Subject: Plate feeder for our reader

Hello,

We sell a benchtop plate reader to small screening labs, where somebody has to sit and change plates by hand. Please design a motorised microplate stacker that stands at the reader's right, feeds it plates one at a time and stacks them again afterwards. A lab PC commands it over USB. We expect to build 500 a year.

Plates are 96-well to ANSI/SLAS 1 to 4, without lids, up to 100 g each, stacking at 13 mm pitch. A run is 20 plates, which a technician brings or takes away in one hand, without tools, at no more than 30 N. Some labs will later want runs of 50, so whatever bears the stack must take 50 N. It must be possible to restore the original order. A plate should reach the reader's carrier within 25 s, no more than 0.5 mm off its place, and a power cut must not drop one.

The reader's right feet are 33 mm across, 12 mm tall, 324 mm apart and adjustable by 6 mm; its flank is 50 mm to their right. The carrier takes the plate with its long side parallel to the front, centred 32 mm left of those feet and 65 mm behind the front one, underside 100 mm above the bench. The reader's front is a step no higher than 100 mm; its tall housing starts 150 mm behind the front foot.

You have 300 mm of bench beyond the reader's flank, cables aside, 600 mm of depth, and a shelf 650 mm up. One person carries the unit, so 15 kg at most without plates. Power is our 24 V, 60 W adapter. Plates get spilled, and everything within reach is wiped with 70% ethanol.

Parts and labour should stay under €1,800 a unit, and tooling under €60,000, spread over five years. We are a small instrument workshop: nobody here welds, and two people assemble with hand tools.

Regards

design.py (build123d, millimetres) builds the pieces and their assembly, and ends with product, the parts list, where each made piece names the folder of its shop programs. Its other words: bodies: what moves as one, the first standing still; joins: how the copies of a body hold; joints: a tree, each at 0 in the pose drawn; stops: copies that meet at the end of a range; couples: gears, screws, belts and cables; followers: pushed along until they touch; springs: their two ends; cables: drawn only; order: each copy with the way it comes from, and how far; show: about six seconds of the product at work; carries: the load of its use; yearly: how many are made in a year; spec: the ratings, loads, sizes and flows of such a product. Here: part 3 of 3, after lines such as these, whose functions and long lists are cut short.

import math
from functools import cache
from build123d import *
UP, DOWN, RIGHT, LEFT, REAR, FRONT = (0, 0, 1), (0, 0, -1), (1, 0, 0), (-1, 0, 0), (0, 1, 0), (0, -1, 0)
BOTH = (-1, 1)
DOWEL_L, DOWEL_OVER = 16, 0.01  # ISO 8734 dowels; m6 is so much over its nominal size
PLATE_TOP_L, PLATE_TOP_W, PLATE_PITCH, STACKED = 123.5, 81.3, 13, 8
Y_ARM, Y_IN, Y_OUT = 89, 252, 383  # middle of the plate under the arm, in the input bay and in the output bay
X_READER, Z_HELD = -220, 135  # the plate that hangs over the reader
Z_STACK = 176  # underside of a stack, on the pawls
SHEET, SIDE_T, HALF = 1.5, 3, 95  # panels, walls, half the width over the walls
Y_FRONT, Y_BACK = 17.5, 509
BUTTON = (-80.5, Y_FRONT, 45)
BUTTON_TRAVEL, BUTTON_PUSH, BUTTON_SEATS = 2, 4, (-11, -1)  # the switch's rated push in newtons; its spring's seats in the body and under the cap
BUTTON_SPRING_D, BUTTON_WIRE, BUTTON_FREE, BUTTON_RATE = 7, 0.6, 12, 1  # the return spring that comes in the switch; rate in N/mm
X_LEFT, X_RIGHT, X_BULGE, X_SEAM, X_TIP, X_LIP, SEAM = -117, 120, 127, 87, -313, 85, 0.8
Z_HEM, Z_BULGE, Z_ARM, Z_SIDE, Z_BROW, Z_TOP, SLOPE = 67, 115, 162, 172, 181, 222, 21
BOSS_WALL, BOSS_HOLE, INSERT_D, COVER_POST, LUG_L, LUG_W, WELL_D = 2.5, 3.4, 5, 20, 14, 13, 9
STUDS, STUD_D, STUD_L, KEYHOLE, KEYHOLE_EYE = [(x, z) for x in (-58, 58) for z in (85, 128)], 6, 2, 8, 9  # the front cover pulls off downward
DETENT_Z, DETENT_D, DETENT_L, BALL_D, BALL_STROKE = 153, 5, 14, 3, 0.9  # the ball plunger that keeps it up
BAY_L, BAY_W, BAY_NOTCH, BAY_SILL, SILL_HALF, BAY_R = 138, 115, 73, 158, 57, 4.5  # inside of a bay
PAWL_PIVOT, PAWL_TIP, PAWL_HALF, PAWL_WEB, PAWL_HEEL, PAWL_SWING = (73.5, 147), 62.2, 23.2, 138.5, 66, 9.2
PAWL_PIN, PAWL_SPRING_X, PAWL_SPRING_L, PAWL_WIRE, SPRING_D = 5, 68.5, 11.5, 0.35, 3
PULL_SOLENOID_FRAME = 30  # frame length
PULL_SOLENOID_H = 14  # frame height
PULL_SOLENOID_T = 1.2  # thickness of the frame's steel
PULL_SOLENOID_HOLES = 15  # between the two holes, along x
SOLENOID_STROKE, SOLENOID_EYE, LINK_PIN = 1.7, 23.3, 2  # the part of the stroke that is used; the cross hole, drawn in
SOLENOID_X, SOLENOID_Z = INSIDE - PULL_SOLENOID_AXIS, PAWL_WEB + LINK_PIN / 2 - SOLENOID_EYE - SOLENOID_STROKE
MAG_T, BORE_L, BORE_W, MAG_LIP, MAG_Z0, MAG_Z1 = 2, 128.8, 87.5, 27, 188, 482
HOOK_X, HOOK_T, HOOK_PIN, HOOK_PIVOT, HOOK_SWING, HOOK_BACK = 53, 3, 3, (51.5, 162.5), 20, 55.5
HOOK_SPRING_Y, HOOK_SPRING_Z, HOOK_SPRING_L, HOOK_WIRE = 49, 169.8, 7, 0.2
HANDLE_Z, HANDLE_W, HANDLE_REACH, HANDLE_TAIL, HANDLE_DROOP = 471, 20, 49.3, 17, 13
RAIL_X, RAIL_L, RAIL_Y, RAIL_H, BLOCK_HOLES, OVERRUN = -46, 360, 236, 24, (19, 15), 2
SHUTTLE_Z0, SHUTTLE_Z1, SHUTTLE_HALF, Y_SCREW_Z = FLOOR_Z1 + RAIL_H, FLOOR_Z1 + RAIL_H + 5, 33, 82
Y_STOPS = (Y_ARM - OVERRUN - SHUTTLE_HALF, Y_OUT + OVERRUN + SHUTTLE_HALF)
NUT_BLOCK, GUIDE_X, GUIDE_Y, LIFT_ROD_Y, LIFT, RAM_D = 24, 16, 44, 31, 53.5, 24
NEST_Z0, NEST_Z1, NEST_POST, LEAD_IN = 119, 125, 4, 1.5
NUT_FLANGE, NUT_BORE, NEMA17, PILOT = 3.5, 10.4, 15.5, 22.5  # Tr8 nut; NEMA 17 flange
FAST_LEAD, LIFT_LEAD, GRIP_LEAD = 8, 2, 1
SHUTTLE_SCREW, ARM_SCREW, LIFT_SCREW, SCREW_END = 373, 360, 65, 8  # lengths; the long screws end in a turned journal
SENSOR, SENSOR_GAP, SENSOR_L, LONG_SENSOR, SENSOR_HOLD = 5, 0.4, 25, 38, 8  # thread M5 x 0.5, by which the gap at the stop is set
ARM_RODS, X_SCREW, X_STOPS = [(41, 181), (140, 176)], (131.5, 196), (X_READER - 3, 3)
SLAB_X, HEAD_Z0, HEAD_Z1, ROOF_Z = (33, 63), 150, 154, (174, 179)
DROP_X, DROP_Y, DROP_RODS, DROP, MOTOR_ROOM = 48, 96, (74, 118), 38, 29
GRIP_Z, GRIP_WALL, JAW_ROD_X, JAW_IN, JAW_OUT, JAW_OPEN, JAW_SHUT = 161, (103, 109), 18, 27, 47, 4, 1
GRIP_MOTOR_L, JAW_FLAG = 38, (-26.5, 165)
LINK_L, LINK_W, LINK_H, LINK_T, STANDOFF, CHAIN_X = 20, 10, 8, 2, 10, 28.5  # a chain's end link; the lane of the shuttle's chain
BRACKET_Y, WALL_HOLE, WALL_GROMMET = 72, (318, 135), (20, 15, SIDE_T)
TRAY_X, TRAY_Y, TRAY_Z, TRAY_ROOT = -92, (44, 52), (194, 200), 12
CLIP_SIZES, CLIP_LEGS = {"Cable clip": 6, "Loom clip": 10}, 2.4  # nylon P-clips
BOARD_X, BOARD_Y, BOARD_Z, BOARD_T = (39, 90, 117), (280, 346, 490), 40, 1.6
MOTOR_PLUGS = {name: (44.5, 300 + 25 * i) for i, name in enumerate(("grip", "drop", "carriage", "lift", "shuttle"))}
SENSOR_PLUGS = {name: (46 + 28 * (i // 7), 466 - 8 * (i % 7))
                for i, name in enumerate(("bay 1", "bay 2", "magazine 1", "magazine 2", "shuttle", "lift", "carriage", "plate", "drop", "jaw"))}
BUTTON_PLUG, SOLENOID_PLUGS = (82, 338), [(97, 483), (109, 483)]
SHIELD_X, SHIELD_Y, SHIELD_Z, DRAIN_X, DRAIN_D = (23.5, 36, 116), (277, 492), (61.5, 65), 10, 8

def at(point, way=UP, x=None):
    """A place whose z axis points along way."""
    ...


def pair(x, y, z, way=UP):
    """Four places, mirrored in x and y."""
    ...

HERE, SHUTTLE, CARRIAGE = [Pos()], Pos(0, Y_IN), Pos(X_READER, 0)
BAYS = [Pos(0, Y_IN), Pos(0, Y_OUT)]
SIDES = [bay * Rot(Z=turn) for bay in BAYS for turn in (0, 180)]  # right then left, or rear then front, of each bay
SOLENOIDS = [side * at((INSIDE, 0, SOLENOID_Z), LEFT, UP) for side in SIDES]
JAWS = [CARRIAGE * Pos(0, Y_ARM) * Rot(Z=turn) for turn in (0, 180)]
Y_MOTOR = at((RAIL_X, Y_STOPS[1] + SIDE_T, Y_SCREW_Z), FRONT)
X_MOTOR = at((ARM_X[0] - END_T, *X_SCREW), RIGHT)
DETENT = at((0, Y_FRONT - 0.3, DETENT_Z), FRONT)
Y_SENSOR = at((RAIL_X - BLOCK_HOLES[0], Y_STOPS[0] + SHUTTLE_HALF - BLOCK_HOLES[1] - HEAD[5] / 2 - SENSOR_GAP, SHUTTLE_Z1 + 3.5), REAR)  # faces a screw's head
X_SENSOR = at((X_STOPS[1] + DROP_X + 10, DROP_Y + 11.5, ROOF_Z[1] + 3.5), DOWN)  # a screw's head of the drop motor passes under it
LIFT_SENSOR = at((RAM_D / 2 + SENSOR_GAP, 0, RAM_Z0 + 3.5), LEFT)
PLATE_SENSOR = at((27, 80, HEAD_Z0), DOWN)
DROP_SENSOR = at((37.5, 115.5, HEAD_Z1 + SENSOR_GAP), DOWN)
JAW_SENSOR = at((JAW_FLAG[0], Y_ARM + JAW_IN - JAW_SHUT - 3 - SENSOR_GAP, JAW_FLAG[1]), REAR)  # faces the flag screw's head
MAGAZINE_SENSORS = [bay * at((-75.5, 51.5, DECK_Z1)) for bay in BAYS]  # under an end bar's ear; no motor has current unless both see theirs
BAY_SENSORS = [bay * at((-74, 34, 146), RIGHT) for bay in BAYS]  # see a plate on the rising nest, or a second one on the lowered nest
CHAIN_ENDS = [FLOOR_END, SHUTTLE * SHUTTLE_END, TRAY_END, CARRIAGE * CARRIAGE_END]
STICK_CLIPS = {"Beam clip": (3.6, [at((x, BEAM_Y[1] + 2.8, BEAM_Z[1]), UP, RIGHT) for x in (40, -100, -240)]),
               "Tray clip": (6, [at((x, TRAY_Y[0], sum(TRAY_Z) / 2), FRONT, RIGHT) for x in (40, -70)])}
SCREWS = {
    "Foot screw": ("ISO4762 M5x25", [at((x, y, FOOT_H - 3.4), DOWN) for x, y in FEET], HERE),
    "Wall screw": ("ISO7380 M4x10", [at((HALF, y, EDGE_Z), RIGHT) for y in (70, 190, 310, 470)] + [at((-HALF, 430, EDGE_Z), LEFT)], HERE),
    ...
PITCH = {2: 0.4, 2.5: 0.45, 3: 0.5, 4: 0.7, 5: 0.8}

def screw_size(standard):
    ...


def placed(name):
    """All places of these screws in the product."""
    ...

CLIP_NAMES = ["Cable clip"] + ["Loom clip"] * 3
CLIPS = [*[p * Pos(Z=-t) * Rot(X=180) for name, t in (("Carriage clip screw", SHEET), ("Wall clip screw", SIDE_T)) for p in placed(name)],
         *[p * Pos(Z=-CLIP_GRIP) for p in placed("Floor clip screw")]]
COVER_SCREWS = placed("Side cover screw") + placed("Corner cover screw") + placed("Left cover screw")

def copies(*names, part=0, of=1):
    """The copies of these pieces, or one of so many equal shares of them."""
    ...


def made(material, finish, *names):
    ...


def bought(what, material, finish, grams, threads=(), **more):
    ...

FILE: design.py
def thread(d, start, end, male=False, pitch=None, **more):
    return {"male": male, "d": d, "pitch": pitch or PITCH[d], "from": list(start), "to": list(end), **more}


def flange_threads(half, d):
    return [thread(d, (i * half, j * half, 0), (i * half, j * half, -4.5)) for i in BOTH for j in BOTH]


def screw_motor(name, what, grams, length, lead):
    return {f"{name} motor": bought(what, "laminated steel", "black paint", grams, flange_threads(NEMA17, 3)),
            f"{name} lead screw": bought(what, "stainless steel 304", "stainless steel", round(length / 3), [thread(8, (0, 0, 3), (0, 0, length), True, 2)]),
            f"{name} nut": bought(f"flanged lead nut Tr8 x {lead}", "brass", "brass", 14, [thread(8, (0, 0, -10), (0, 0, 5), pitch=2)])}


def proximity(what, length, grams):
    return bought(f"{what} sensor M5 x {length}, 24 V, NPN" + ", range 2.5 on steel and 1 on aluminium" * what.startswith("inductive"), STAINLESS, "stainless steel", grams,
                  [thread(SENSOR, (0, 0, 0), (0, 0, -length), True, 0.5)])


def spot(place, x=0, y=0, z=0):
    return list((place * Pos(x, y, z)).position)


def put(names, way=None, travel=40, **more):
    return {"put": copies(names) if isinstance(names, str) else names, **({"from": list(way), "travel": travel} if way else {}), **more}


def drive(name, part=0, of=1):
    """These screws go in, each along its own axis."""
    ways = {}
    for copy in copies(name, part=part, of=of):
        ways.setdefault(tuple(round(v) for v in Plane(placed(name)[int(copy.rpartition("-")[2]) - 1]).z_dir), []).append(copy)
    return [put(names, way, screw_size(SCREWS[name][0])[2] + 1) for way, names in ways.items()]


def group(name, way, travel, *steps):
    return [{"group": name, "steps": list(steps)}, put([f"@{name}"], way, travel)]


def slide(name, on, place, axis, low, high, **more):
    return {"name": name, "type": "slide", "on": on, "moves": name, "at": place, "axis": list(axis), "range": [low, high], **more}


def hinge(name, on, place, axis, span=None, **more):
    return {"name": name, "type": "hinge", "on": on, "moves": name, "at": place, "axis": list(axis), **({"range": span} if span else {}), **more}


def stop(joint, value, *between):
    return {"joint": joint, "at": value, "between": list(between)}


def turns(lead, *travels):
    return sorted(360 * travel / lead for travel in travels)


def drawn(d, colour, *points):
    """Points are on the frame unless they name a body."""
    return {"d": d, "finish": f"{colour} plastic", "through": [[body[0] if body else "frame", list(point), list(way)] for point, way, *body in points]}


def cable(d, colour, socket, *points):
    """From a socket on the board, and flat under the shield toward its first point."""
    (x, y), way = socket, REAR if points[0][0][1] > socket[1] else FRONT
    return drawn(d, colour, ((x, y, BOARD_Z + BOARD_T + 7), UP), ((x, y + 7 * way[1], CABLE_Z), way), *points)


def pole(socket, k, of, along):
    """One of a socket's pins, 2.5 apart."""
    return [v + 2.5 * (k - (of - 1) / 2) * way for v, way in zip(socket, along)]


def through(k, lane, way, *body):
    """In one of the lanes of P-clip k."""
    d, (across, up) = CLIP_SIZES[CLIP_NAMES[k - 1]], lane
    return (spot(CLIPS[k - 1], d / 2 + 8 + across, 0, (d + CLIP_LEGS) / 2 + up), way, *body)


def stuck(name, lane):
    """Leftward through these stick-on clips."""
    d, places = STICK_CLIPS[name]
    return [(spot(p, 0, lane[1], d / 2 + 1 + lane[0]), LEFT) for p in places]


def chain(body, lane=(0, 0), links=False):
    """Round the drag chain that feeds this body; links: through its end links too."""
    (fixed, moving), slack = {"shuttle": (CHAIN_ENDS[:2], 72), "carriage": (CHAIN_ENDS[2:], 5)}[body]
    out, up, reach = Plane(fixed).x_dir, Plane(fixed).z_dir, -LINK_L / 2 if links else LINK_L / 2
    start, end = (Vector(spot(p, reach, lane[1], LINK_H / 2 + links + i * lane[0])) for p, i in ((fixed, 1), (moving, -1)))
    bend, r = start + out * (slack + LINK_L * links), (end - start).dot(up) / 2
    return [(start, out), (bend, out), (bend + (out + up) * r, up), (bend + up * 2 * r, -out), (end, -out, body)]


def loom(lane):
    """Out at the shield's front, and forward along the floor."""
    return [((66 + lane[0], SHIELD_Y[0] + 6, CABLE_Z + lane[1] / 3), FRONT), through(3, lane, FRONT), through(4, lane, FRONT)]


def to_left(z):
    """Out at the shield's rear, and round to the left wall."""
    return [((50, SHIELD_Y[1] + 2, CABLE_Z), REAR), ((30, 501, z), LEFT), ((-70, 501, z), LEFT), ((-85, 480, z), FRONT)]


def to_shuttle(across, up=0):
    return [((42 - across, SHIELD_Y[0] + 2, 52 + up), FRONT), ((CHAIN_X + across + 5, 255, 38 + up), FRONT), *chain("shuttle", (up, across), True)]


def lift_lead(k, colour):
    """Single fine-stranded wires, which bear the chain's bend."""
    across, up = 1.3 * (k % 2) - 2, 1.3 * (k // 2 - 0.5)
    return cable(1.2, colour, pole(MOTOR_PLUGS["lift"], k, 4, REAR), *to_shuttle(across, up),
                 ((CHAIN_X + across, Y_IN - 4.5 - up, 60), DOWN, "shuttle"), ((21.15, Y_IN - up, 46 - across), LEFT, "shuttle"))


def to_arm(lane):
    """Up inside the right wall."""
    return [*loom(lane), ((82 + lane[1], 112 + lane[0], 65), UP), through(2, lane, UP)]


def to_carriage(k):
    """On under the tray's root, along its bar, and through the arm's chain."""
    u, v = lane = 1.3 * (k % 3 - 1), 1.3 * (k // 3 - 1.5)
    root = [((74 + u, 103 + v, 165), UP), ((74 + u, 90, 189 + v), FRONT), ((74 + u, 47, 189 + v), FRONT), ((64, 40 - u, 197 + v), LEFT)]
    turn = [((TRAY_X - 2, 40 - u, 197 + v), LEFT), ((TRAY_X - 9 - u, 48, 197 + v), REAR)]
    return [*to_arm(lane), *root, *stuck("Tray clip", lane), *turn, *chain("carriage", lane, True)]


def on_carriage(x, y, z, way, body="carriage"):
    return (X_READER + x, y, z), way, body

def service_loop(y, upper, lower):
    """From carriage to head: a lying U, which opens as the head goes down. Its bend starts at y; upper and lower are x and z of its legs."""
    (x0, z0), (x1, z1), r = upper, lower, math.dist(upper, lower) / 2
    return [on_carriage(x0, y, z0, REAR), on_carriage((x0 + x1) / 2, y + r, (z0 + z1) / 2, (x1 - x0, 0, z1 - z0)), on_carriage(x1, y, z1, FRONT, "drop")]


def ribbon(k, d, socket, *end):
    arch = [on_carriage(x, y + 1.3 * k, z, way) for x, y, z, way in ((-15, 85, 202, UP), (10, 88, 210, RIGHT))]
    return cable(d, "#c9cbcf", socket, *to_carriage(k), *arch, *end)


def grip_lead(k, colour):
    x, y, lane = -26 - 10 * (k // 2), Y_ARM + 2 * k, 1.3 * k - 38
    arch = [on_carriage(x + 8, y, 203, (-1, 0, 1)), on_carriage(x, y, 213 - k, LEFT), through(1, (1.3 * k - 2, 0), DOWN, "carriage")]
    return cable(1.2, colour, pole(MOTOR_PLUGS["grip"], k, 4, REAR), *to_carriage(7 + k), *arch, *service_loop(92, (lane, 187), (lane, GRIP_Z + 6)),
                 *[on_carriage(u, y - 21, GRIP_Z + 6, RIGHT, "drop") for u in (-20, -10)])


def solenoid_lead(k, colour, side):
    stub, y = spot(SOLENOIDS[side], PULL_SOLENOID_FRAME / 2 - PULL_SOLENOID_T - 1.5 - 2 * k, 28, PULL_SOLENOID_H - 2), SIDES[side].position.Y
    z = 72 + 2 * k + 2 * side
    if side % 2:
        way = [*to_left(z - 20), ((-85, y - 22, z - 20), FRONT), ((-82, y - 42, 110), UP), (stub, REAR)]
    else:
        way = [((76, 500, 62), UP), ((86, 485, z), FRONT), ((86, y + 70, z), FRONT), (stub, FRONT)]
    return cable(1.2, colour, pole(SOLENOID_PLUGS[side // 2], k, 2, RIGHT), ((86, 491, CABLE_Z), LEFT), *way)


def tail(sensor, length=SENSOR_L, *body):
    """Where a sensor's lead enters it."""
    return spot(sensor, 0, 0, -length), tuple(Plane(sensor).z_dir), *body


def bay_lead(m):
    y, z = WALL_HOLE[0] + 4 * m - 2, WALL_HOLE[1]
    return cable(2.5, "grey", SENSOR_PLUGS[f"bay {m + 1}"], *to_left(44 + 3 * m), ((-85, y + 20, 44 + 3 * m), FRONT), ((-84, y, z - 12), UP), ((-HALF, y, z), LEFT),
                 ((-108, y + 12 * (2 * m - 1), z + 5), (0, 2 * m - 1, 0)), ((-108, BAY_SENSORS[m].position.Y - 8 * (2 * m - 1), z + 11), (0, 2 * m - 1, 0)), tail(BAY_SENSORS[m]))


def act(what, joint, start, end, grip, point, curve, *by):
    return {"act": what, "joint": joint, "from": start, "to": end, "grip": grip, "at": list(point), "hold": "Floor-1", "by": list(by), "curve": curve, "source": "worked"}


def move(seconds, **travels):
    screws = {"shuttle": ("shuttle screw", FAST_LEAD), "lift": ("lift screw", LIFT_LEAD), "carriage": ("arm screw", FAST_LEAD), "jaws": ("grip screw", GRIP_LEAD)}
    return {"move": dict((screws[k][0], 360 * v / screws[k][1]) if k in screws else (k.replace("_", " "), v) for k, v in travels.items()), "seconds": seconds}


def end_bar_steps(k):
    out = 1 - k % 2 * 2
    return [put([f"End bar-{k + 1}"]), put(copies("Hook spring", part=k, of=4), (0, -out, 0), 15), put(copies("Hook", part=k, of=4), (0, -out, 0), 15),
            put([f"Hook pin-{2 * k + 1}"], (-out, 0, 0), 22), put([f"Hook pin-{2 * k + 2}"], (out, 0, 0), 22), *drive("Hook screw", k, 4)]


def magazine_steps(m):
    steps = [*end_bar_steps(2 * m), put(copies("Crossbar", part=m, of=2), FRONT), *group(f"front bar {m + 1}", FRONT, 30, *end_bar_steps(2 * m + 1)), *drive("Crossbar screw", m, 2)]
    for k, out in ((2 * m + 1, 1), (2 * m + 2, -1)):
        steps += group(f"channel {k}", UP, 30, put([f"Channel-{k}"]), put([f"Handle nut-{k}"], (-out, 0, 0), 5))
    steps += [*drive("Channel screw", m, 2), put([f"Bumper-{m + 1}"], FRONT, 10)]
    handle = [put([f"Handle-{m + 1}"]), put([f"Handle bush-{2 * m + 1}"], LEFT, 6), put([f"Handle bush-{2 * m + 2}"], RIGHT, 6)]
    return group(f"magazine {m + 1}", UP, 50, *steps, *group(f"handle {m + 1}", REAR, 80, *handle), *drive("Handle screw", m, 2))


def sensor_steps(sensor, k, way):
    return [put([sensor], way, 40), put([f"Sensor nut-{k}"], way, 25)]


def link_steps(k, way):
    return [put([f"Chain end-{k + 1}"], way, 10), *drive("Chain screw", k, 4)]


def clip_steps(way, *ks):
    return [put([f"{CLIP_NAMES[k - 1]}-{CLIP_NAMES[:k].count(CLIP_NAMES[k - 1])}" for k in ks], way, 15), put([f"Clip washer-{k}" for k in ks], way, 15)]


def pawl_steps(k):
    pins = [put([copy], (0, j * OUTWARD[k - 1], 0), DOWEL_L + 1) for copy, j in zip(copies("Pawl pin", part=k - 1, of=4), BOTH)]
    return group(f"pawl {k}", DOWN, 30, put([f"Pawl block-{k}"]), put([f"Pawl spring-{k}"], DOWN, 15), put([f"Pawl-{k}"], DOWN, 45), *pins, *drive("Pawl set screw", k - 1, 4))


def wall_steps(side, name, way, nuts, *more):
    inward = tuple(-v for v in way)
    steps = [put(name), put(copies("Cover nut")[nuts], inward, 5)]
    for k in (side, side + 2):
        steps += group(f"solenoid {k + 1}", inward, 20, put(copies("Solenoid", "Solenoid coil", "Plunger", part=k, of=4)), put([f"Link pin-{k + 1}"], REAR, 12))
        steps += [put(copies("Solenoid washer", part=k, of=4), way, 5), *drive("Solenoid screw", k, 4)]
    return group(name.lower(), way, 45, *steps, *more)


def jaw_steps(k, way, *more):
    inward = tuple(-v for v in way)
    return group(f"jaw {k + 1}", way, 30, put([f"Jaw-{k + 1}"]), put([JAW_NUTS[k], f"Jaw bush-{2 * k + 1}"], inward, 12), put([f"Jaw bush-{2 * k + 2}"], way, 6),
                 put(copies("Pad", part=k, of=2), inward, 18), *more)


SHUTTLE_RANGE = (Y_ARM - OVERRUN - Y_IN, Y_OUT + OVERRUN - Y_IN)
ARM_RANGE = (X_STOPS[0] - X_READER, X_STOPS[1] - X_READER)
COVER_DROP = KEYHOLE + (KEYHOLE_EYE - STUD_D) / 2
HANDLE_SWING, HANDLE_UP = 181 + HANDLE_DROOP, 90 + HANDLE_DROOP
HANDLE_GRIP = Pos(Z=HANDLE_Z) * Rot(X=-HANDLE_DROOP) * Pos(Y=HANDLE_REACH + MAG_T / 2)
FULL_STACK = 50  # newtons: the tallest magazine, with 50 plates of 100 g
CABLE_Z = 57.5  # between the board's parts and the shield
MOTOR_WIRES = ("red", "#3aa0e0", "green", "pink")
JAW_NUTS = ["Jaw nut-1", "Left-hand jaw nut-1"]
OUTWARD = [1, -1, 1, -1]  # of SIDES
HOOKS = [(2 * k + n + 1, k, SIDES[k] * Pos(i * HOOK_X)) for k in range(4) for n, i in enumerate(BOTH)]
SHEET_AL, BAR_AL, STAINLESS, SHAFT = "aluminium 5052-H32", "aluminium 6061-T6", "stainless steel 304", "hardened shaft steel"
LIGHT, DARK, BLACK = "#d9d8d2 plastic", "#5c5e61 paint", "#1b1c1f anodised"
BUTTON_UNIT = f"panel push button 16 mm, latching, raised, 3 A, lit 24 V, push {BUTTON_PUSH} N, with return spring {BUTTON_RATE} N/mm, free length {BUTTON_FREE}"
SOLENOID_UNIT = "pull or push solenoid 24 V, 5 W, frame 30 x 16 x 14, stroke 10"
RAIL_UNIT = "profile rail and carriage 15, flanged, 360 long, 11.4 kN"
DROP_UNIT = "non-captive linear stepper motor NEMA 11 x 20, 24 V 3 W, self-locking screw 5 x 1, 60 long"
GRIP_UNIT = "lead screw stepper motor NEMA 8 x 38, 24 V 3 W, screw 4 x 1 made to order with a right-hand and a left-hand end"
DETENT_UNIT = "ball plunger M5 x 14, socket, steel, 6 to 12 N"

product = {
    "name": "Microplate stacker",
    "yearly": 500,
    "pieces": {
        **made("ABS", LIGHT, "Arm cover", "Front cover", "Corner cover", "Side cover", "Left cover"),
        **made("PC", "clear", "Window"),
        **made("PC", "#3c3e40 plastic", "Badge"),
        **made(SHEET_AL, DARK, "Left wall", "Right wall", "Front panel", "Corner skirt", "Side skirt", "Rear housing", "Socket panel"),
        **made(SHEET_AL, BLACK, "Dock angle", "Baseplate", "Handle", "Bearing bracket", "Motor bracket", "Drip shield"),
        **made(SHEET_AL, "brushed aluminium", "Channel"),
        **made(SHEET_AL, "aluminium", "Cable bracket"),
        **made(BAR_AL, BLACK, "Floor", "Foot spacer", "Cup", "Deck", "Pawl block", "End bar", "Crossbar", "Shuttle plate", "Nut block", "Lift guide", "Ram", "Nest",
               "Front beam", "Rear beam", "End plate", "Motor plate", "Cable tray", "Carriage", "Gripper head", "Jaw"),
        **made(STAINLESS, "stainless steel", "Pawl", "Hook", "Pawl spring", "Hook spring"),
        **made(SHAFT, "ground steel", "Lift rod", "Arm rod", "Drop rod"),
        **made("stainless steel 303", "stainless steel", "Jaw rod"),
        **made("brass C360", "brass", "Handle bush"),
        **made("foam", "dark grey foam", "Pad"),
        **made("FR4", "green", "Board"),
        **{name: {"bought": standard} for name, (standard, _, _) in SCREWS.items()},
        "Socket panel screw": {"bought": SCREWS["Socket panel screw"][0], "finish": "blackened steel"},
        **screw_motor("Shuttle", "lead screw stepper motor 17 x 48, Tr8 x 8, 373 long with its end turned to 5 x 8, 24 V 8 W", 340, SHUTTLE_SCREW - SCREW_END, FAST_LEAD),
        **screw_motor("Lift", "lead screw stepper motor 17 x 23, Tr8 x 2, 65 long, 24 V 5 W", 140, LIFT_SCREW, LIFT_LEAD),
        **screw_motor("Arm", "lead screw stepper motor 17 x 34, Tr8 x 8, 360 long with its end turned to 5 x 8, 24 V 6 W", 215, ARM_SCREW - SCREW_END, FAST_LEAD),
        "Drop motor": bought(DROP_UNIT, "laminated steel", "black paint", 70, flange_threads(11.5, 2.5)),
        "Drop screw": bought(DROP_UNIT, STAINLESS, "stainless steel", 9, [thread(3, (0, 0, -20), (0, 0, -23.5), True)]),
        "Grip motor": bought(GRIP_UNIT, "laminated steel", "black paint", 80, flange_threads(8, 2)),
        "Grip screw": bought(GRIP_UNIT, STAINLESS, "stainless steel", 9, [thread(4, (0, 0, 4), (0, 0, JAW_OUT - 14), True, GRIP_LEAD),
                                                                          thread(4, (0, 0, -GRIP_MOTOR_L - 1), (0, 0, -14 - JAW_OUT), True, GRIP_LEAD, left=True)]),
        "Jaw nut": bought("round lead nut 4 x 1, 8 x 10, right-hand", "brass", "brass", 3, [thread(4, (0, 0, 0), (0, 0, 10), pitch=GRIP_LEAD)]),
        "Left-hand jaw nut": bought("round lead nut 4 x 1, 8 x 10, left-hand", "brass", "brass", 3, [thread(4, (0, 0, 0), (0, 0, 10), pitch=GRIP_LEAD, left=True)]),
        "Solenoid": bought(SOLENOID_UNIT, "zinc steel", "zinc steel", 10.4,
                           [thread(3, (i * PULL_SOLENOID_HOLES / 2, 0, 0), (i * PULL_SOLENOID_HOLES / 2, 0, PULL_SOLENOID_T)) for i in BOTH]),
        "Solenoid coil": bought(SOLENOID_UNIT, "copper wire", "black tape", 14),
        "Plunger": bought(SOLENOID_UNIT, "nickel-plated steel", "steel", 6),
        "Rail": bought(RAIL_UNIT, "bearing steel", "ground steel", 520),
        "Rail block": bought(RAIL_UNIT, "bearing steel", "ground steel", 170, [thread(5, spot(p), spot(p, z=-8.9)) for p in pair(*BLOCK_HOLES, RAIL_H)]),
        **dict.fromkeys(("Lift bush", "Arm bush"), bought("linear ball bush 8 x 15 x 24, standard, 274 N", "bearing steel", "ground steel", 16)),
        "Drop bush": bought("linear ball bush 6 x 12 x 19, standard, 206 N", "bearing steel", "ground steel", 8),
        **dict.fromkeys(("End bush", "Jaw bush"), bought("flanged plain bush 5 x 7 x 5, flange 11, plastic", "filled pa6 with solid lubricant", "dark grey plastic", 0.2)),
        "Home sensor": proximity("inductive proximity", SENSOR_L, 5),
        **dict.fromkeys(("Drop sensor", "Magazine sensor"), proximity("inductive proximity", LONG_SENSOR, 6)),
        **dict.fromkeys(("Plate sensor", "Bay sensor"), proximity("reflective optical", SENSOR_L, 5)),
        "Detent": bought(DETENT_UNIT, "mild steel", "blackened steel", 1.6, [thread(DETENT_D, (0, 0, 0), (0, 0, -DETENT_L), True)]),
        "Detent ball": bought(DETENT_UNIT, "bearing steel", "steel", 0.1),
        **dict.fromkeys(("Stud sleeve", "Panel spacer"), bought("spacer 6 x 4.3 x 2, aluminium", "aluminium", "aluminium", 0.1)),
        "Cover post": bought("hex standoff M4 x 20, male and female", "brass", "nickel", 6.5,
                             [thread(4, (0, 0, 0), (0, 0, -6), True), thread(4, (0, 0, COVER_POST), (0, 0, COVER_POST - 9))]),
        "Pawl pin": bought("dowel pin ISO 8734 5 m6 x 16, hardened and ground", "bearing steel", "ground steel", 2.5),
        "Hook pin": bought("dowel pin ISO 8734 3 m6 x 16, hardened and ground", "bearing steel", "ground steel", 0.9),
        "Dock washer": bought("penny washer 4.3 x 16 x 1.2", "zinc steel", "zinc steel", 1.8),
        "Lift stop washer": bought("large washer ISO 7093, 4.3 x 12 x 1", "zinc steel", "zinc steel", 0.8),
        "Chain end": bought("end link of a drag chain, 7 x 5 inside, 10 x 8 outside, bend radius 15", "PA6", "black plastic", 1),
        **{name: bought(f"stick-on nylon cable clip {d:g}", "PA6", "black plastic", 0.2) for name, (d, _) in STICK_CLIPS.items()},
        "Power button": bought(BUTTON_UNIT, "PA6", "black plastic", 9, [thread(16, (0, 0, 0), (0, 0, -12), True, 1)]),
        "Power button cap": bought(BUTTON_UNIT, "PC", "#f4ecd0 plastic", 1),
        "Power button spring": bought(BUTTON_UNIT, "spring steel", "steel", 0.3),
        "Power button nut": bought("panel nut M16 x 1", "brass", "nickel", 3, [thread(16, (0, 0, 0), (0, 0, 3), pitch=1)]),
        "Thumb screw": bought("knurled thumb screw M4 x 8, with collar, head 16 x 9.5", "stainless steel 303", "stainless steel", 8.4, [thread(4, (0, 0, 0), (0, 0, -8), True)]),
        "Foot": bought("cylindrical rubber foot 25 x 12 with steel washer, for M5", "rubber", "black rubber", 6),
        "Bumper": bought("stick-on rubber bumper 12 x 3.5", "rubber", "#e2e0d0 rubber", 0.4),
        "Handle nut": bought("flush self-clinching nut M4, for a 7.37 hole in 2 mm sheet", STAINLESS, "blackened steel", 0.4,
                             [thread(4, (0, 0, 0.1), (0, 0, -1.9))]),  # its head sinks into the sheet
        "Board spacer": bought("board spacer 6 x 3.2 x 6, aluminium", "aluminium", "aluminium", 0.3),
        "Link pin": bought("slotted spring pin ISO 8752 2 x 16, heavy duty", "spring steel", "blackened steel", 0.3),
        "Wall grommet": bought("push-in rubber grommet 20 x 15, for 3 mm sheet", "rubber", "black rubber", 1.7),
        **{name: bought(f"nylon P-clip {d}, for M4", "PA6", "black plastic", 0.8) for name, d in CLIP_SIZES.items()},
        **{name: {"bought": what} for name, what in (("Housing nut", "CLINCH M3"), ("Dock nut", "CLINCH M4"), ("Cover nut", "CLINCH M4"), ("Cover insert", "INSERT M4x6"),
                                                     ("Chain standoff", "STANDOFF M3x10"), ("Clip washer", "ISO7089 M4"), ("Solenoid washer", "ISO7089 M3"), ("Clip nut", "ISO4032 M4"),
                                                     ("Sensor nut", "ISO4035 M5x0.5"), ("Drop clip", "DIN6799 4"), ("Jaw clip", "DIN6799 4"))},
        "Microplate": bought("96-well microplate, SBS", "PS medical", "black plastic", 55, prop=True),
    },
    "bodies": {
        "frame": ["Floor-1"],
        "button": ["Power button cap-1"],
        "front cover": copies("Front cover", "Badge", "Stud sleeve", "Front cover screw"),
        "detent ball": ["Detent ball-1"],
        "shuttle screw": ["Shuttle lead screw-1"],
        "shuttle": [*copies("Rail block", "Shuttle plate", "Shuttle screw", "Nut block", "Nut block screw", "Shuttle nut", "Shuttle nut screw", "Lift motor", "Lift motor screw",
                            "Lift guide", "Guide screw", "Lift bush"), "Home sensor-2", "Sensor nut-2", "Chain end-2", *copies("Chain screw", part=1, of=4)],
        "lift screw": ["Lift lead screw-1"],
        "lift": copies("Nest", "Ram", "Ram screw", "Lift nut", "Lift nut screw", "Lift rod", "Nest screw", "Lift stop screw", "Lift stop washer"),
        "arm screw": ["Arm lead screw-1"],
        "carriage": [*copies("Carriage", "Arm bush", "Arm nut", "Arm nut screw", "Drop motor", "Drop motor screw", "Drop bush", "Cable bracket", "Cable bracket screw",
                             "Carriage clip screw", "Cable clip", "Chain standoff", "Drop sensor"),
                     "Clip washer-1", "Clip nut-1", "Sensor nut-6", "Chain end-4", *copies("Chain screw", part=3, of=4)],
        "drop": [*copies("Gripper head", "Drop screw", "Drop rod", "Drop rod screw", "Drop clip", "Plate sensor", "Grip motor", "Grip motor screw", "Jaw rod", "Jaw clip"),
                 "Home sensor-4", "Sensor nut-4", "Sensor nut-5"],
        "grip screw": ["Grip screw-1"],
        "jaw 1": [*copies("Jaw", "Jaw bush", "Pad", part=0, of=2), JAW_NUTS[0], "Flag screw-1"],
        "jaw 2": [*copies("Jaw", "Jaw bush", "Pad", part=1, of=2), JAW_NUTS[1]],
        **{f"pawl {k}": [f"Pawl-{k}"] for k in range(1, 5)},
        **{f"plunger {k}": [f"Plunger-{k}", f"Link pin-{k}"] for k in range(1, 5)},
        **{f"magazine {m + 1}": copies("End bar", "Crossbar", "Crossbar screw", "Channel", "Channel screw", "Hook pin", "Hook screw", "Hook spring", "Handle bush", "Handle nut",
                                       "Handle screw", "Bumper", part=m, of=2) for m in range(2)},
        **{f"handle {m}": [f"Handle-{m}"] for m in (1, 2)},
        **{f"hook {n}": [f"Hook-{n}"] for n, _, _ in HOOKS},
        "stack": copies("Microplate")[:STACKED - 1],
        "top plate": [f"Microplate-{STACKED}"],
        "held plate": [f"Microplate-{STACKED + 1}"],
    },
    "joins": [
        ["Window-1", "Arm cover-1", "glue"], ["Badge-1", "Front cover-1", "glue"],
        ["End bush-1", "Bearing bracket-1", "press"], ["End bush-2", "End plate-1", "press"], ["Cover insert-1", "Corner cover-1", "press"], ["Wall grommet-1", "Left wall-1", "snap"],
        *[[copy, host, "press"] for name, host in (("Housing nut", "Rear housing-1"), ("Dock nut", "Baseplate-1"), ("Chain standoff", "Cable bracket-1")) for copy in copies(name)],
        *[[copy, "Right wall-1" if p.position.X > 0 else "Left wall-1", "press"] for copy, p in zip(copies("Cover nut"), COVER_SCREWS)],
        *[[copy, host, "glue"] for name, host in (("Beam clip", "Rear beam-1"), ("Tray clip", "Cable tray-1")) for copy in copies(name)],
        *[[copy, host, "glue"] for name, host in (("Lift bush", "Lift guide-1"), ("Arm bush", "Carriage-1"), ("Drop bush", "Carriage-1")) for copy in copies(name)],
        *[[a, b, "press"] for name, host in (("Link pin", "Plunger"), ("Handle nut", "Channel")) for a, b in zip(copies(name), copies(host))],
        *[[a, b, "glue"] for name, host in (("Pawl set screw", "Pawl block"), ("Handle screw", "Handle nut"), ("Drop screw", "Gripper head"), ("Detent", "Front beam"))
          for a, b in zip(copies(name), copies(host))],  # thread lock
        *[[copy, f"{host}-{k // 2 + 1}", how]
          for name, host, how in (("Hook screw", "End bar", "glue"), ("Pad", "Jaw", "glue"), ("Pawl pin", "Pawl block", "press"), ("Jaw bush", "Jaw", "press"))
          for k, copy in enumerate(copies(name))],
        *[[nut, jaw, "glue"] for nut, jaw in zip(JAW_NUTS, copies("Jaw"))], *[[copy, "Gripper head-1", "glue"] for copy in copies("Jaw rod")],
        *[[f"Bumper-{m + 1}", f"Channel-{2 * m + 1}", "glue"] for m in range(2)],
        *[[f"Microplate-{k + 1}", f"Microplate-{k}", "rests"] for k in range(1, STACKED - 1)],
    ],
    "joints": [
        slide("button", "frame", list(BUTTON), REAR, 0, BUTTON_TRAVEL, holds_by=["Power button-1", "Power button cap-1"]),
        slide("front cover", "frame", spot(DETENT), DOWN, 0, COVER_DROP, holds_by=["Detent ball-1", "Front cover-1"]),  # it comes off toward the front at the keyholes' eyes
        slide("detent ball", "frame", spot(DETENT), REAR, 0, BALL_STROKE, holds_by=["Detent-1", "Detent ball-1"]),
        hinge("shuttle screw", "frame", spot(Y_MOTOR), FRONT, turns(FAST_LEAD, *SHUTTLE_RANGE)),
        slide("shuttle", "frame", [RAIL_X, Y_IN, SHUTTLE_Z0], REAR, *SHUTTLE_RANGE),
        hinge("lift screw", "shuttle", [0, Y_IN, SHUTTLE_Z0], DOWN, turns(LIFT_LEAD, 0, LIFT)),
        slide("lift", "shuttle", [0, Y_IN, NEST_Z0], UP, 0, LIFT),
        hinge("arm screw", "frame", spot(X_MOTOR), LEFT, turns(FAST_LEAD, *ARM_RANGE)),
        slide("carriage", "frame", [X_READER + DROP_X, *ARM_RODS[1]], RIGHT, *ARM_RANGE),
        slide("drop", "carriage", [X_READER + DROP_X, DROP_Y, HEAD_Z1], DOWN, 0, DROP, holds_by=["Drop motor-1", "Drop screw-1"]),
        hinge("grip screw", "drop", [X_READER, Y_ARM, GRIP_Z], FRONT, turns(GRIP_LEAD, -JAW_SHUT, JAW_OPEN)),
        *[slide(f"jaw {k + 1}", "drop", spot(JAWS[k], 0, JAW_IN, GRIP_Z), (0, OUTWARD[k], 0), -JAW_SHUT, JAW_OPEN) for k in range(2)],
        *[slide(f"plunger {k + 1}", "frame", spot(SIDES[k], SOLENOID_X, 0, SOLENOID_Z), DOWN, 0, SOLENOID_STROKE) for k in range(4)],
        *[hinge(f"pawl {k + 1}", "frame", spot(SIDES[k], PAWL_PIVOT[0], 0, PAWL_PIVOT[1]), (0, OUTWARD[k], 0), [0, PAWL_SWING]) for k in range(4)],
        *[slide(f"magazine {m + 1}", "frame", spot(BAYS[m], 0, 0, BAY_SILL), UP, 0, 40, comes_out=True) for m in range(2)],
        *[hinge(f"handle {m + 1}", f"magazine {m + 1}", spot(BAYS[m], 0, 0, HANDLE_Z), RIGHT, [0, HANDLE_SWING], holds_by="hand") for m in range(2)],
        *[hinge(f"hook {n}", f"magazine {k // 2 + 1}", spot(place, 0, *HOOK_PIVOT), (OUTWARD[k], 0, 0), [0, HOOK_SWING]) for n, k, place in HOOKS],
        slide("stack", "frame", [0, Y_IN, Z_STACK], UP, 0, MAG_Z1 - Z_STACK + 60, loose=True),
        slide("top plate", "stack", [0, Y_IN, Z_STACK + (STACKED - 1) * PLATE_PITCH], UP, 0, 220, loose=True),
        slide("held plate", "drop", [X_READER, Y_ARM, Z_HELD], DOWN, 0, DROP, loose=True, holds_by=["Pad-1", f"Microplate-{STACKED + 1}"]),
    ],
    "stops": [
        *[stop("front cover", end, "Stud sleeve-1", "Front panel-1") for end in (0, COVER_DROP)],
        stop("shuttle", SHUTTLE_RANGE[0], "Shuttle plate-1", "Bearing bracket-1"), stop("shuttle", SHUTTLE_RANGE[1], "Shuttle plate-1", "Motor bracket-1"),
        stop("lift", 0, "Nest-1", "Lift guide-1"), stop("lift", LIFT, "Lift stop washer-1", "Lift guide-1"),
        stop("carriage", ARM_RANGE[0], "Carriage-1", "Stop screw-1"), stop("carriage", ARM_RANGE[1], "Carriage-1", "Stop screw-2"),
        stop("drop", 0, "Gripper head-1", "Carriage-1"), stop("drop", DROP, "Drop clip-1", "Drop bush-1"),
        *[stop(f"jaw {k}", end, f"Jaw bush-{n}", f"Jaw clip-{n}") for k in (1, 2) for n, end in ((2 * k - 1, -JAW_SHUT), (2 * k, JAW_OPEN))],
        *[stop(f"pawl {k}", angle, f"Pawl-{k}", f"{name}-{k}") for k in range(1, 5) for angle, name in ((0, "Pawl set screw"), (PAWL_SWING, "Pawl block"))],
        *[stop(f"plunger {k}", SOLENOID_STROKE, f"Plunger-{k}", f"Solenoid-{k}") for k in range(1, 5)],
        *[stop(f"hook {n}", HOOK_SWING, f"Hook-{n}", f"End bar-{k + 1}") for n, k, _ in HOOKS],
        *[s for m in (1, 2) for s in (stop(f"magazine {m}", 0, f"End bar-{2 * m}", "Deck-1"), stop(f"handle {m}", 0, f"Handle-{m}", f"Channel-{2 * m}"),
                                      stop(f"handle {m}", HANDLE_SWING, f"Handle-{m}", f"Bumper-{m}"))],
    ],
    "couples": [
        {"follows": "shuttle", "drive": "shuttle screw", "ratio": FAST_LEAD / 360, "starts": 4, "between": ["Shuttle nut-1", "Shuttle lead screw-1"]},
        {"follows": "lift", "drive": "lift screw", "ratio": LIFT_LEAD / 360, "between": ["Lift nut-1", "Lift lead screw-1"]},
        {"follows": "carriage", "drive": "arm screw", "ratio": FAST_LEAD / 360, "starts": 4, "between": ["Arm nut-1", "Arm lead screw-1"]},
        *[{"follows": f"jaw {k}", "drive": "grip screw", "ratio": GRIP_LEAD / 360, "left": k == 2, "between": [JAW_NUTS[k - 1], "Grip screw-1"]} for k in (1, 2)],
    ],
    "followers": [
        *[{"joint": f"pawl {k}", "between": [f"Pawl-{k}", f"Link pin-{k}"], "toward": -1} for k in range(1, 5)],
        {"joint": "detent ball", "between": ["Detent ball-1", "Front cover-1"], "toward": -1},
        *[{"joint": f"hook {n}", "between": [f"Hook-{n}", "Deck-1"], "toward": 1} for n, _, _ in HOOKS],
    ],
    "springs": [
        {"copy": "Power button spring-1", "from": ["frame", spot(at(BUTTON, FRONT), z=BUTTON_SEATS[0])], "to": ["button", spot(at(BUTTON, FRONT), z=BUTTON_SEATS[1])]},
        *[{"copy": f"Pawl spring-{k + 1}", "from": ["frame", spot(SIDES[k], PAWL_SPRING_X, 0, PAWL_WEB + PAWL_SPRING_L)],
           "to": [f"pawl {k + 1}", spot(SIDES[k], PAWL_SPRING_X, 0, PAWL_WEB)]} for k in range(4)],
        *[{"copy": f"Hook spring-{n}", "from": [f"magazine {k // 2 + 1}", spot(place, 0, HOOK_SPRING_Y + HOOK_SPRING_L, HOOK_SPRING_Z)],
           "to": [f"hook {n}", spot(place, 0, HOOK_SPRING_Y, HOOK_SPRING_Z)]} for n, k, place in HOOKS],
    ],
    "order": [
        put("Floor"), put("Foot spacer", DOWN), put("Foot", DOWN), *drive("Foot screw"),
        put(["Rail-1", "Rail block-1"], UP), put([f"Rail screw-{k}" for k in (1, 2, 3, 5, 6)], UP, 25), put(["Rail screw-4"], UP, 25, aside={"Rail block-1": [0, -60, 0]}),
        put("Board spacer", UP), put("Board", UP), *drive("Board screw"), *clip_steps(UP, 3, 4), *drive("Floor clip screw"), *link_steps(0, UP),
        *group("shuttle", UP, 60,
               put("Shuttle plate"), put("Nut block", UP), *drive("Nut block screw"), put("Shuttle nut", FRONT, 15), *drive("Shuttle nut screw"), *link_steps(1, UP),
               put(["Lift motor-1", "Lift lead screw-1"], DOWN, 80), *drive("Lift motor screw"),
               *group("ram", UP, 70, put("Ram"), put("Lift nut", DOWN, 15), *drive("Lift nut screw")),
               *group("guide", UP, 70, put("Lift guide"), put("Lift bush", UP, 26), *sensor_steps("Home sensor-2", 2, RIGHT)), *drive("Guide screw"),
               put("Lift rod", UP, 85), put("Lift stop washer", DOWN, 10), *drive("Lift stop screw"), put("Nest", UP, 10), *drive("Ram screw"), *drive("Nest screw")),
        *drive("Shuttle screw"),
        *group("bearing", UP, 40, put("Bearing bracket"), put(["End bush-1"], REAR, 8)), put("Motor bracket", UP), *drive("Bracket screw"), *sensor_steps("Home sensor-1", 1, FRONT),
        put(["Shuttle motor-1", "Shuttle lead screw-1"], REAR, SHUTTLE_SCREW + 5), *drive("Shuttle motor screw"), put("Drip shield", REAR, 240), *drive("Shield screw"),
        *wall_steps(0, "Right wall", RIGHT, slice(6), *drive("Wall clip screw"), *clip_steps(LEFT, 2), put(["Clip nut-2"], LEFT, 10)), drive("Wall screw")[0],
        {"group": "deck", "steps": [put("Deck"), *[s for k in range(1, 5) for s in pawl_steps(k)], *drive("Pawl block screw"),
                                    *sensor_steps("Magazine sensor-1", 7, DOWN), *sensor_steps("Magazine sensor-2", 8, DOWN)]},
        put(["@deck"], path=[[-15, 0, 0], [0, 0, 40]]), *drive("Deck screw", 1, 2),  # the pawls' forks slide under the plungers' pins
        *wall_steps(1, "Left wall", LEFT, slice(6, None), put("Wall grommet", LEFT, 10), *sensor_steps("Bay sensor-1", 9, LEFT), *sensor_steps("Bay sensor-2", 10, LEFT)),
        drive("Wall screw")[1], *drive("Deck screw", 0, 2), put("Dock angle", LEFT), *drive("Angle screw"),
        *group("arm", UP, 70,
               put("Carriage"), put("Arm bush", LEFT, 30), put("Drop bush", DOWN, 22), put("Arm nut", LEFT, 15), *drive("Arm nut screw"),
               put(["Drop motor-1", "Drop screw-1"], DOWN, 65), *drive("Drop motor screw"), *sensor_steps("Drop sensor-1", 6, UP),
               *group("cable bracket", LEFT, 10, put("Cable bracket"), put("Chain standoff", FRONT, 12), *link_steps(3, REAR),
                      *drive("Carriage clip screw"), *clip_steps(REAR, 1), put(["Clip nut-1"], REAR, 10)), *drive("Cable bracket screw"),
               *group("gripper", DOWN, 65,
                      put("Gripper head"), put(["Grip motor-1", "Grip screw-1"], FRONT, 40), *drive("Grip motor screw"), *sensor_steps("Home sensor-4", 5, FRONT),
                      *sensor_steps("Plate sensor-1", 4, UP), put("Jaw rod", REAR, 90), put(copies("Jaw clip")[::2], UP, 10),
                      *jaw_steps(0, REAR, *drive("Flag screw")), *jaw_steps(1, FRONT), put(copies("Jaw clip")[1::2], UP, 10)),
               put("Drop rod", UP, 65), *drive("Drop rod screw"), put("Drop clip", RIGHT, 10), put("Arm rod", RIGHT, 260),
               *group("end plate", RIGHT, 200, put("End plate"), put(["End bush-2"], LEFT, 8), put("Cable tray", LEFT, 10), *drive("Tray screw"),
                      *sensor_steps("Home sensor-3", 3, UP), *link_steps(2, REAR), put("Tray clip", FRONT, 10)),
               put("Motor plate", LEFT, 20), *drive("Arm rod screw"), *drive("Arm rod setting screw"),
               put(["Arm motor-1", "Arm lead screw-1"], LEFT, ARM_SCREW + 5), *drive("Arm motor screw"),
               put("Front beam", FRONT, 20), *group("rear beam", REAR, 20, put("Rear beam"), *drive("Stop screw"), put("Beam clip", UP, 10)), *drive("End plate screw")),
        *drive("Beam screw"), put("Panel spacer", FRONT, 10),
        *group("front", FRONT, 45, put("Front panel"), put(copies("Power button", "Power button cap", "Power button spring"), FRONT, 32), put("Power button nut", REAR, 30)),
        *drive("Front panel screw"),
        put("Side cover", RIGHT), *drive("Side cover screw"), put("Left cover", LEFT), *drive("Left cover screw"),
        *group("corner cover", RIGHT, 45, put("Corner cover"), put("Cover insert", LEFT, 8), put("Cover post", LEFT, 8)), *drive("Corner cover screw"), *drive("Corner top screw"),
        put("Corner skirt", RIGHT, 50), put("Side skirt", RIGHT, 50), *drive("Panel screw"),
        {"group": "front cover", "steps": [put("Front cover"), put("Badge", FRONT, 5), put("Stud sleeve", REAR, 5), *drive("Front cover screw")]},
        put(["@front cover"], path=[[0, 0, -KEYHOLE], [0, -30, 0]]), put(["Detent-1", "Detent ball-1"], path=[[0, 40, 0], [0, 0, 80]]),  # the plunger is set to the cover
        *group("rear housing", REAR, 70, put("Rear housing"), put("Housing nut", LEFT, 5)), *drive("Housing rear screw"), *drive("Housing top screw"),
        put("Socket panel", RIGHT, 30), *drive("Socket panel screw"),
        *group("arm cover", UP, 65, put("Arm cover"), put("Window", UP, 20)), put("Thumb screw", REAR, 9),
        *group("dock", LEFT, 80, put("Baseplate"), put("Dock nut", DOWN, 5), put("Cup", UP), *drive("Cup screw")), put("Dock washer", UP, 10), *drive("Dock screw"),
        *magazine_steps(0), *magazine_steps(1),
        *[put([f"Microplate-{k + 1}"], UP, 320) for k in range(STACKED)], put([f"Microplate-{STACKED + 1}"], DOWN, 20),
    ],

    "cables": [
        drawn(LINK_H, "black", *chain("shuttle")), drawn(LINK_H, "black", *chain("carriage")),
        cable(3.5, "black", MOTOR_PLUGS["shuttle"], *to_left(62)[:2], ((-8, 480, 75), FRONT), ((RAIL_X + 21.15, Y_STOPS[1] + 42, Y_SCREW_Z), LEFT)),
        *[lift_lead(k, colour) for k, colour in enumerate(MOTOR_WIRES)],
        cable(3.5, "black", MOTOR_PLUGS["carriage"], *to_arm((0, 3.2)), ((77, 130, 156), REAR), ((77, 147.5, 175), UP), ((77, 147.5, 191), UP), ((68, 153.8, 196), LEFT),
              *stuck("Beam clip", (0, 0)), ((-274, 154.8, 194), LEFT), ((-290, 154.8, 174), DOWN), ((-296, 143, 167), FRONT), ((-298, X_SCREW[0], X_SCREW[1] - 21.15), UP)),
        *[ribbon(k, 1.3, pole(MOTOR_PLUGS["drop"], k, 4, REAR), on_carriage(27, 93 + 1.3 * k, 195, (0.3, 0, -1)), on_carriage(DROP_X - 14, DROP_Y - 3 + 1.3 * k, 168, RIGHT))
          for k in range(4)],
        ribbon(4, 2, SENSOR_PLUGS["drop"], on_carriage(37.5, 104, 207, REAR), tail(CARRIAGE * DROP_SENSOR, LONG_SENSOR, "carriage")),
        cable(2, "grey", SENSOR_PLUGS["jaw"], *to_carriage(5), *service_loop(102, (JAW_FLAG[0], 196), (-13, 181)), on_carriage(-13, 87, 181, FRONT, "drop"),
              on_carriage(-20, 76.5, 173, (-5, 0, -6), "drop"), tail(CARRIAGE * JAW_SENSOR, SENSOR_L, "drop")),
        ribbon(6, 2, SENSOR_PLUGS["plate"], *service_loop(110, (23, 208), (23, 186)), on_carriage(24, 91, 186, FRONT, "drop"), tail(CARRIAGE * PLATE_SENSOR, SENSOR_L, "drop")),
        *[grip_lead(k, colour) for k, colour in enumerate(MOTOR_WIRES)],
        cable(2.5, "grey", SENSOR_PLUGS["shuttle"], *loom((-3.7, 0)), ((62, 45, 40), FRONT), ((45, 24, 52), LEFT), ((-52, 24, 60), LEFT), tail(Y_SENSOR)),
        cable(2, "grey", SENSOR_PLUGS["lift"], *to_shuttle(1.9), ((44, Y_IN - 6, 70), RIGHT, "shuttle"), tail(SHUTTLE * LIFT_SENSOR, SENSOR_L, "shuttle")),
        cable(2.5, "grey", SENSOR_PLUGS["carriage"], *to_arm((3.7, 0)), ((75, 117, 170), UP), ((74, 117, 205), UP), ((66, 111, 214), (-1, -1, 0)), tail(X_SENSOR)),
        *[cable(2.5, "grey", SENSOR_PLUGS[f"magazine {m + 1}"], *to_left(38 + 3 * m), ((-85, p.position.Y + 25, 38 + 3 * m), FRONT), ((-82, p.position.Y, 100), UP), tail(p, LONG_SENSOR))
          for m, p in enumerate(MAGAZINE_SENSORS)],
        bay_lead(0), bay_lead(1),
        cable(3.5, "black", BUTTON_PLUG, *loom((0, -3.2)), ((68, 45, 38), FRONT), ((45, 24, 46), LEFT), ((-58, 24, 52), LEFT), ((-76, 40, 60), REAR),
              ((BUTTON[0], 58, 52), DOWN), (spot(at(BUTTON, FRONT), 0, 0, -28), FRONT)),
        *[solenoid_lead(k, colour, side) for side in range(4) for k, colour in enumerate(("red", "black"))],
    ],
    "carries": [{"on": ["Pawl-1", "Pawl-2"], "newtons": FULL_STACK}, {"on": ["Nest-1"], "newtons": FULL_STACK}],
    "show": [
        {"light": True, "seconds": 0.2},
        move(0.7, lift=Z_STACK - NEST_Z1), move(0.15, lift=LIFT, stack=LIFT + NEST_Z1 - Z_STACK),
        move(0.2, plunger_1=SOLENOID_STROKE, plunger_2=SOLENOID_STROKE), move(0.15, lift=Z_STACK - NEST_Z1, stack=0), move(0.2, plunger_1=0, plunger_2=0), move(0.5, lift=0),
        move(1.1, shuttle=Y_ARM - Y_IN, carriage=-X_READER), move(0.3, drop=Z_HELD - NEST_Z1), move(0.2, jaws=JAW_OPEN), move(0.2, jaws=0), move(0.3, drop=0),
        move(1.2, shuttle=Y_OUT - Y_IN, carriage=0), move(0.5, drop=DROP), move(0.2, jaws=JAW_OPEN), move(0.5, drop=0, held_plate=DROP),
    ],
    "spec": {
        "size": [X_BULGE - X_TIP, Y_BACK, None], "grams": 11800, "volts": 24, "watts": 60,
        "mates": [["Microplate-1", "SBS plate"], ["Microplate-1", "wells 96"], ["Nest-1", "SBS nest"]],
        "wetted": ["Microplate-1"], "meets": ["water", "ethanol"], "range_c": [10, 40],
        "work": [{"drive": "lift screw", "by": "motor", "out": "lift", "travel": LIFT, "newtons": FULL_STACK, "rated": 130},
                 {"drive": "shuttle screw", "by": "motor", "out": "shuttle", "travel": Y_OUT - Y_ARM + 2 * OVERRUN, "newtons": 10, "rated": 450},
                 {"drive": "arm screw", "by": "motor", "out": "carriage", "travel": X_STOPS[1] - X_STOPS[0], "newtons": 10, "rated": 280},
                 {"drive": "drop", "by": "motor", "out": "drop", "travel": DROP, "newtons": 5, "rated": 40},
                 {"drive": "grip screw", "by": "motor", "out": "jaw 1", "travel": JAW_SHUT + JAW_OPEN, "newtons": 16, "rated": 30},  # for both jaws
                 *[{"drive": f"plunger {k}", "by": "motor", "out": f"pawl {k}", "travel": 8.7, "rated": 3} for k in range(1, 5)]],
        "acts": [
            act("key press", "button", 0, BUTTON_TRAVEL, "Power button cap-1", spot(at(BUTTON, FRONT), 0, 0, 6),
                [[0, BUTTON_PUSH - BUTTON_RATE * BUTTON_TRAVEL], [BUTTON_TRAVEL, BUTTON_PUSH]], "Power button spring-1"),
            act("lower handle", "handle 1", HANDLE_UP, 0, "Handle-1", spot(BAYS[0] * HANDLE_GRIP), [[HANDLE_UP, 0], [HANDLE_DROOP, -0.2], [0, -0.2]]),
            act("raise handle", "handle 2", 0, HANDLE_UP, "Handle-2", spot(BAYS[1] * HANDLE_GRIP), [[0, 0.2], [HANDLE_DROOP, 0.2], [HANDLE_UP, 0]]),
            act("lift", "magazine 2", 0, 40, "Channel-3", (BORE_L / 2 + 1, Y_OUT, MAG_Z1 - 40), [[0, 4.7], [2, 6.8], [40, 6.8]], *copies("Hook spring", part=1, of=2)),
            act("seat magazine", "magazine 2", 40, 0, "Channel-3", (BORE_L / 2 + 1, Y_OUT, MAG_Z1 - 40), [[40, -6.8], [2, -6.8], [0, -4.7]], *copies("Hook spring", part=1, of=2)),
            act("pull off cover", "front cover", 0, KEYHOLE, "Front cover-1", (-2, 11, Z_BROW + 1.5), [[0, 7], [0.5, 6], [1.3, 2], [2.3, 1], [4, -1], [KEYHOLE, -1]], "bought detent"),
            act("take plate from stack", "top plate", 0, 220, f"Microplate-{STACKED}", (20, Y_IN - PLATE_TOP_W / 2, Z_STACK + (STACKED - 1) * PLATE_PITCH + 9), [[0, 0.55], [220, 0.55]]),
        ],
    },
}
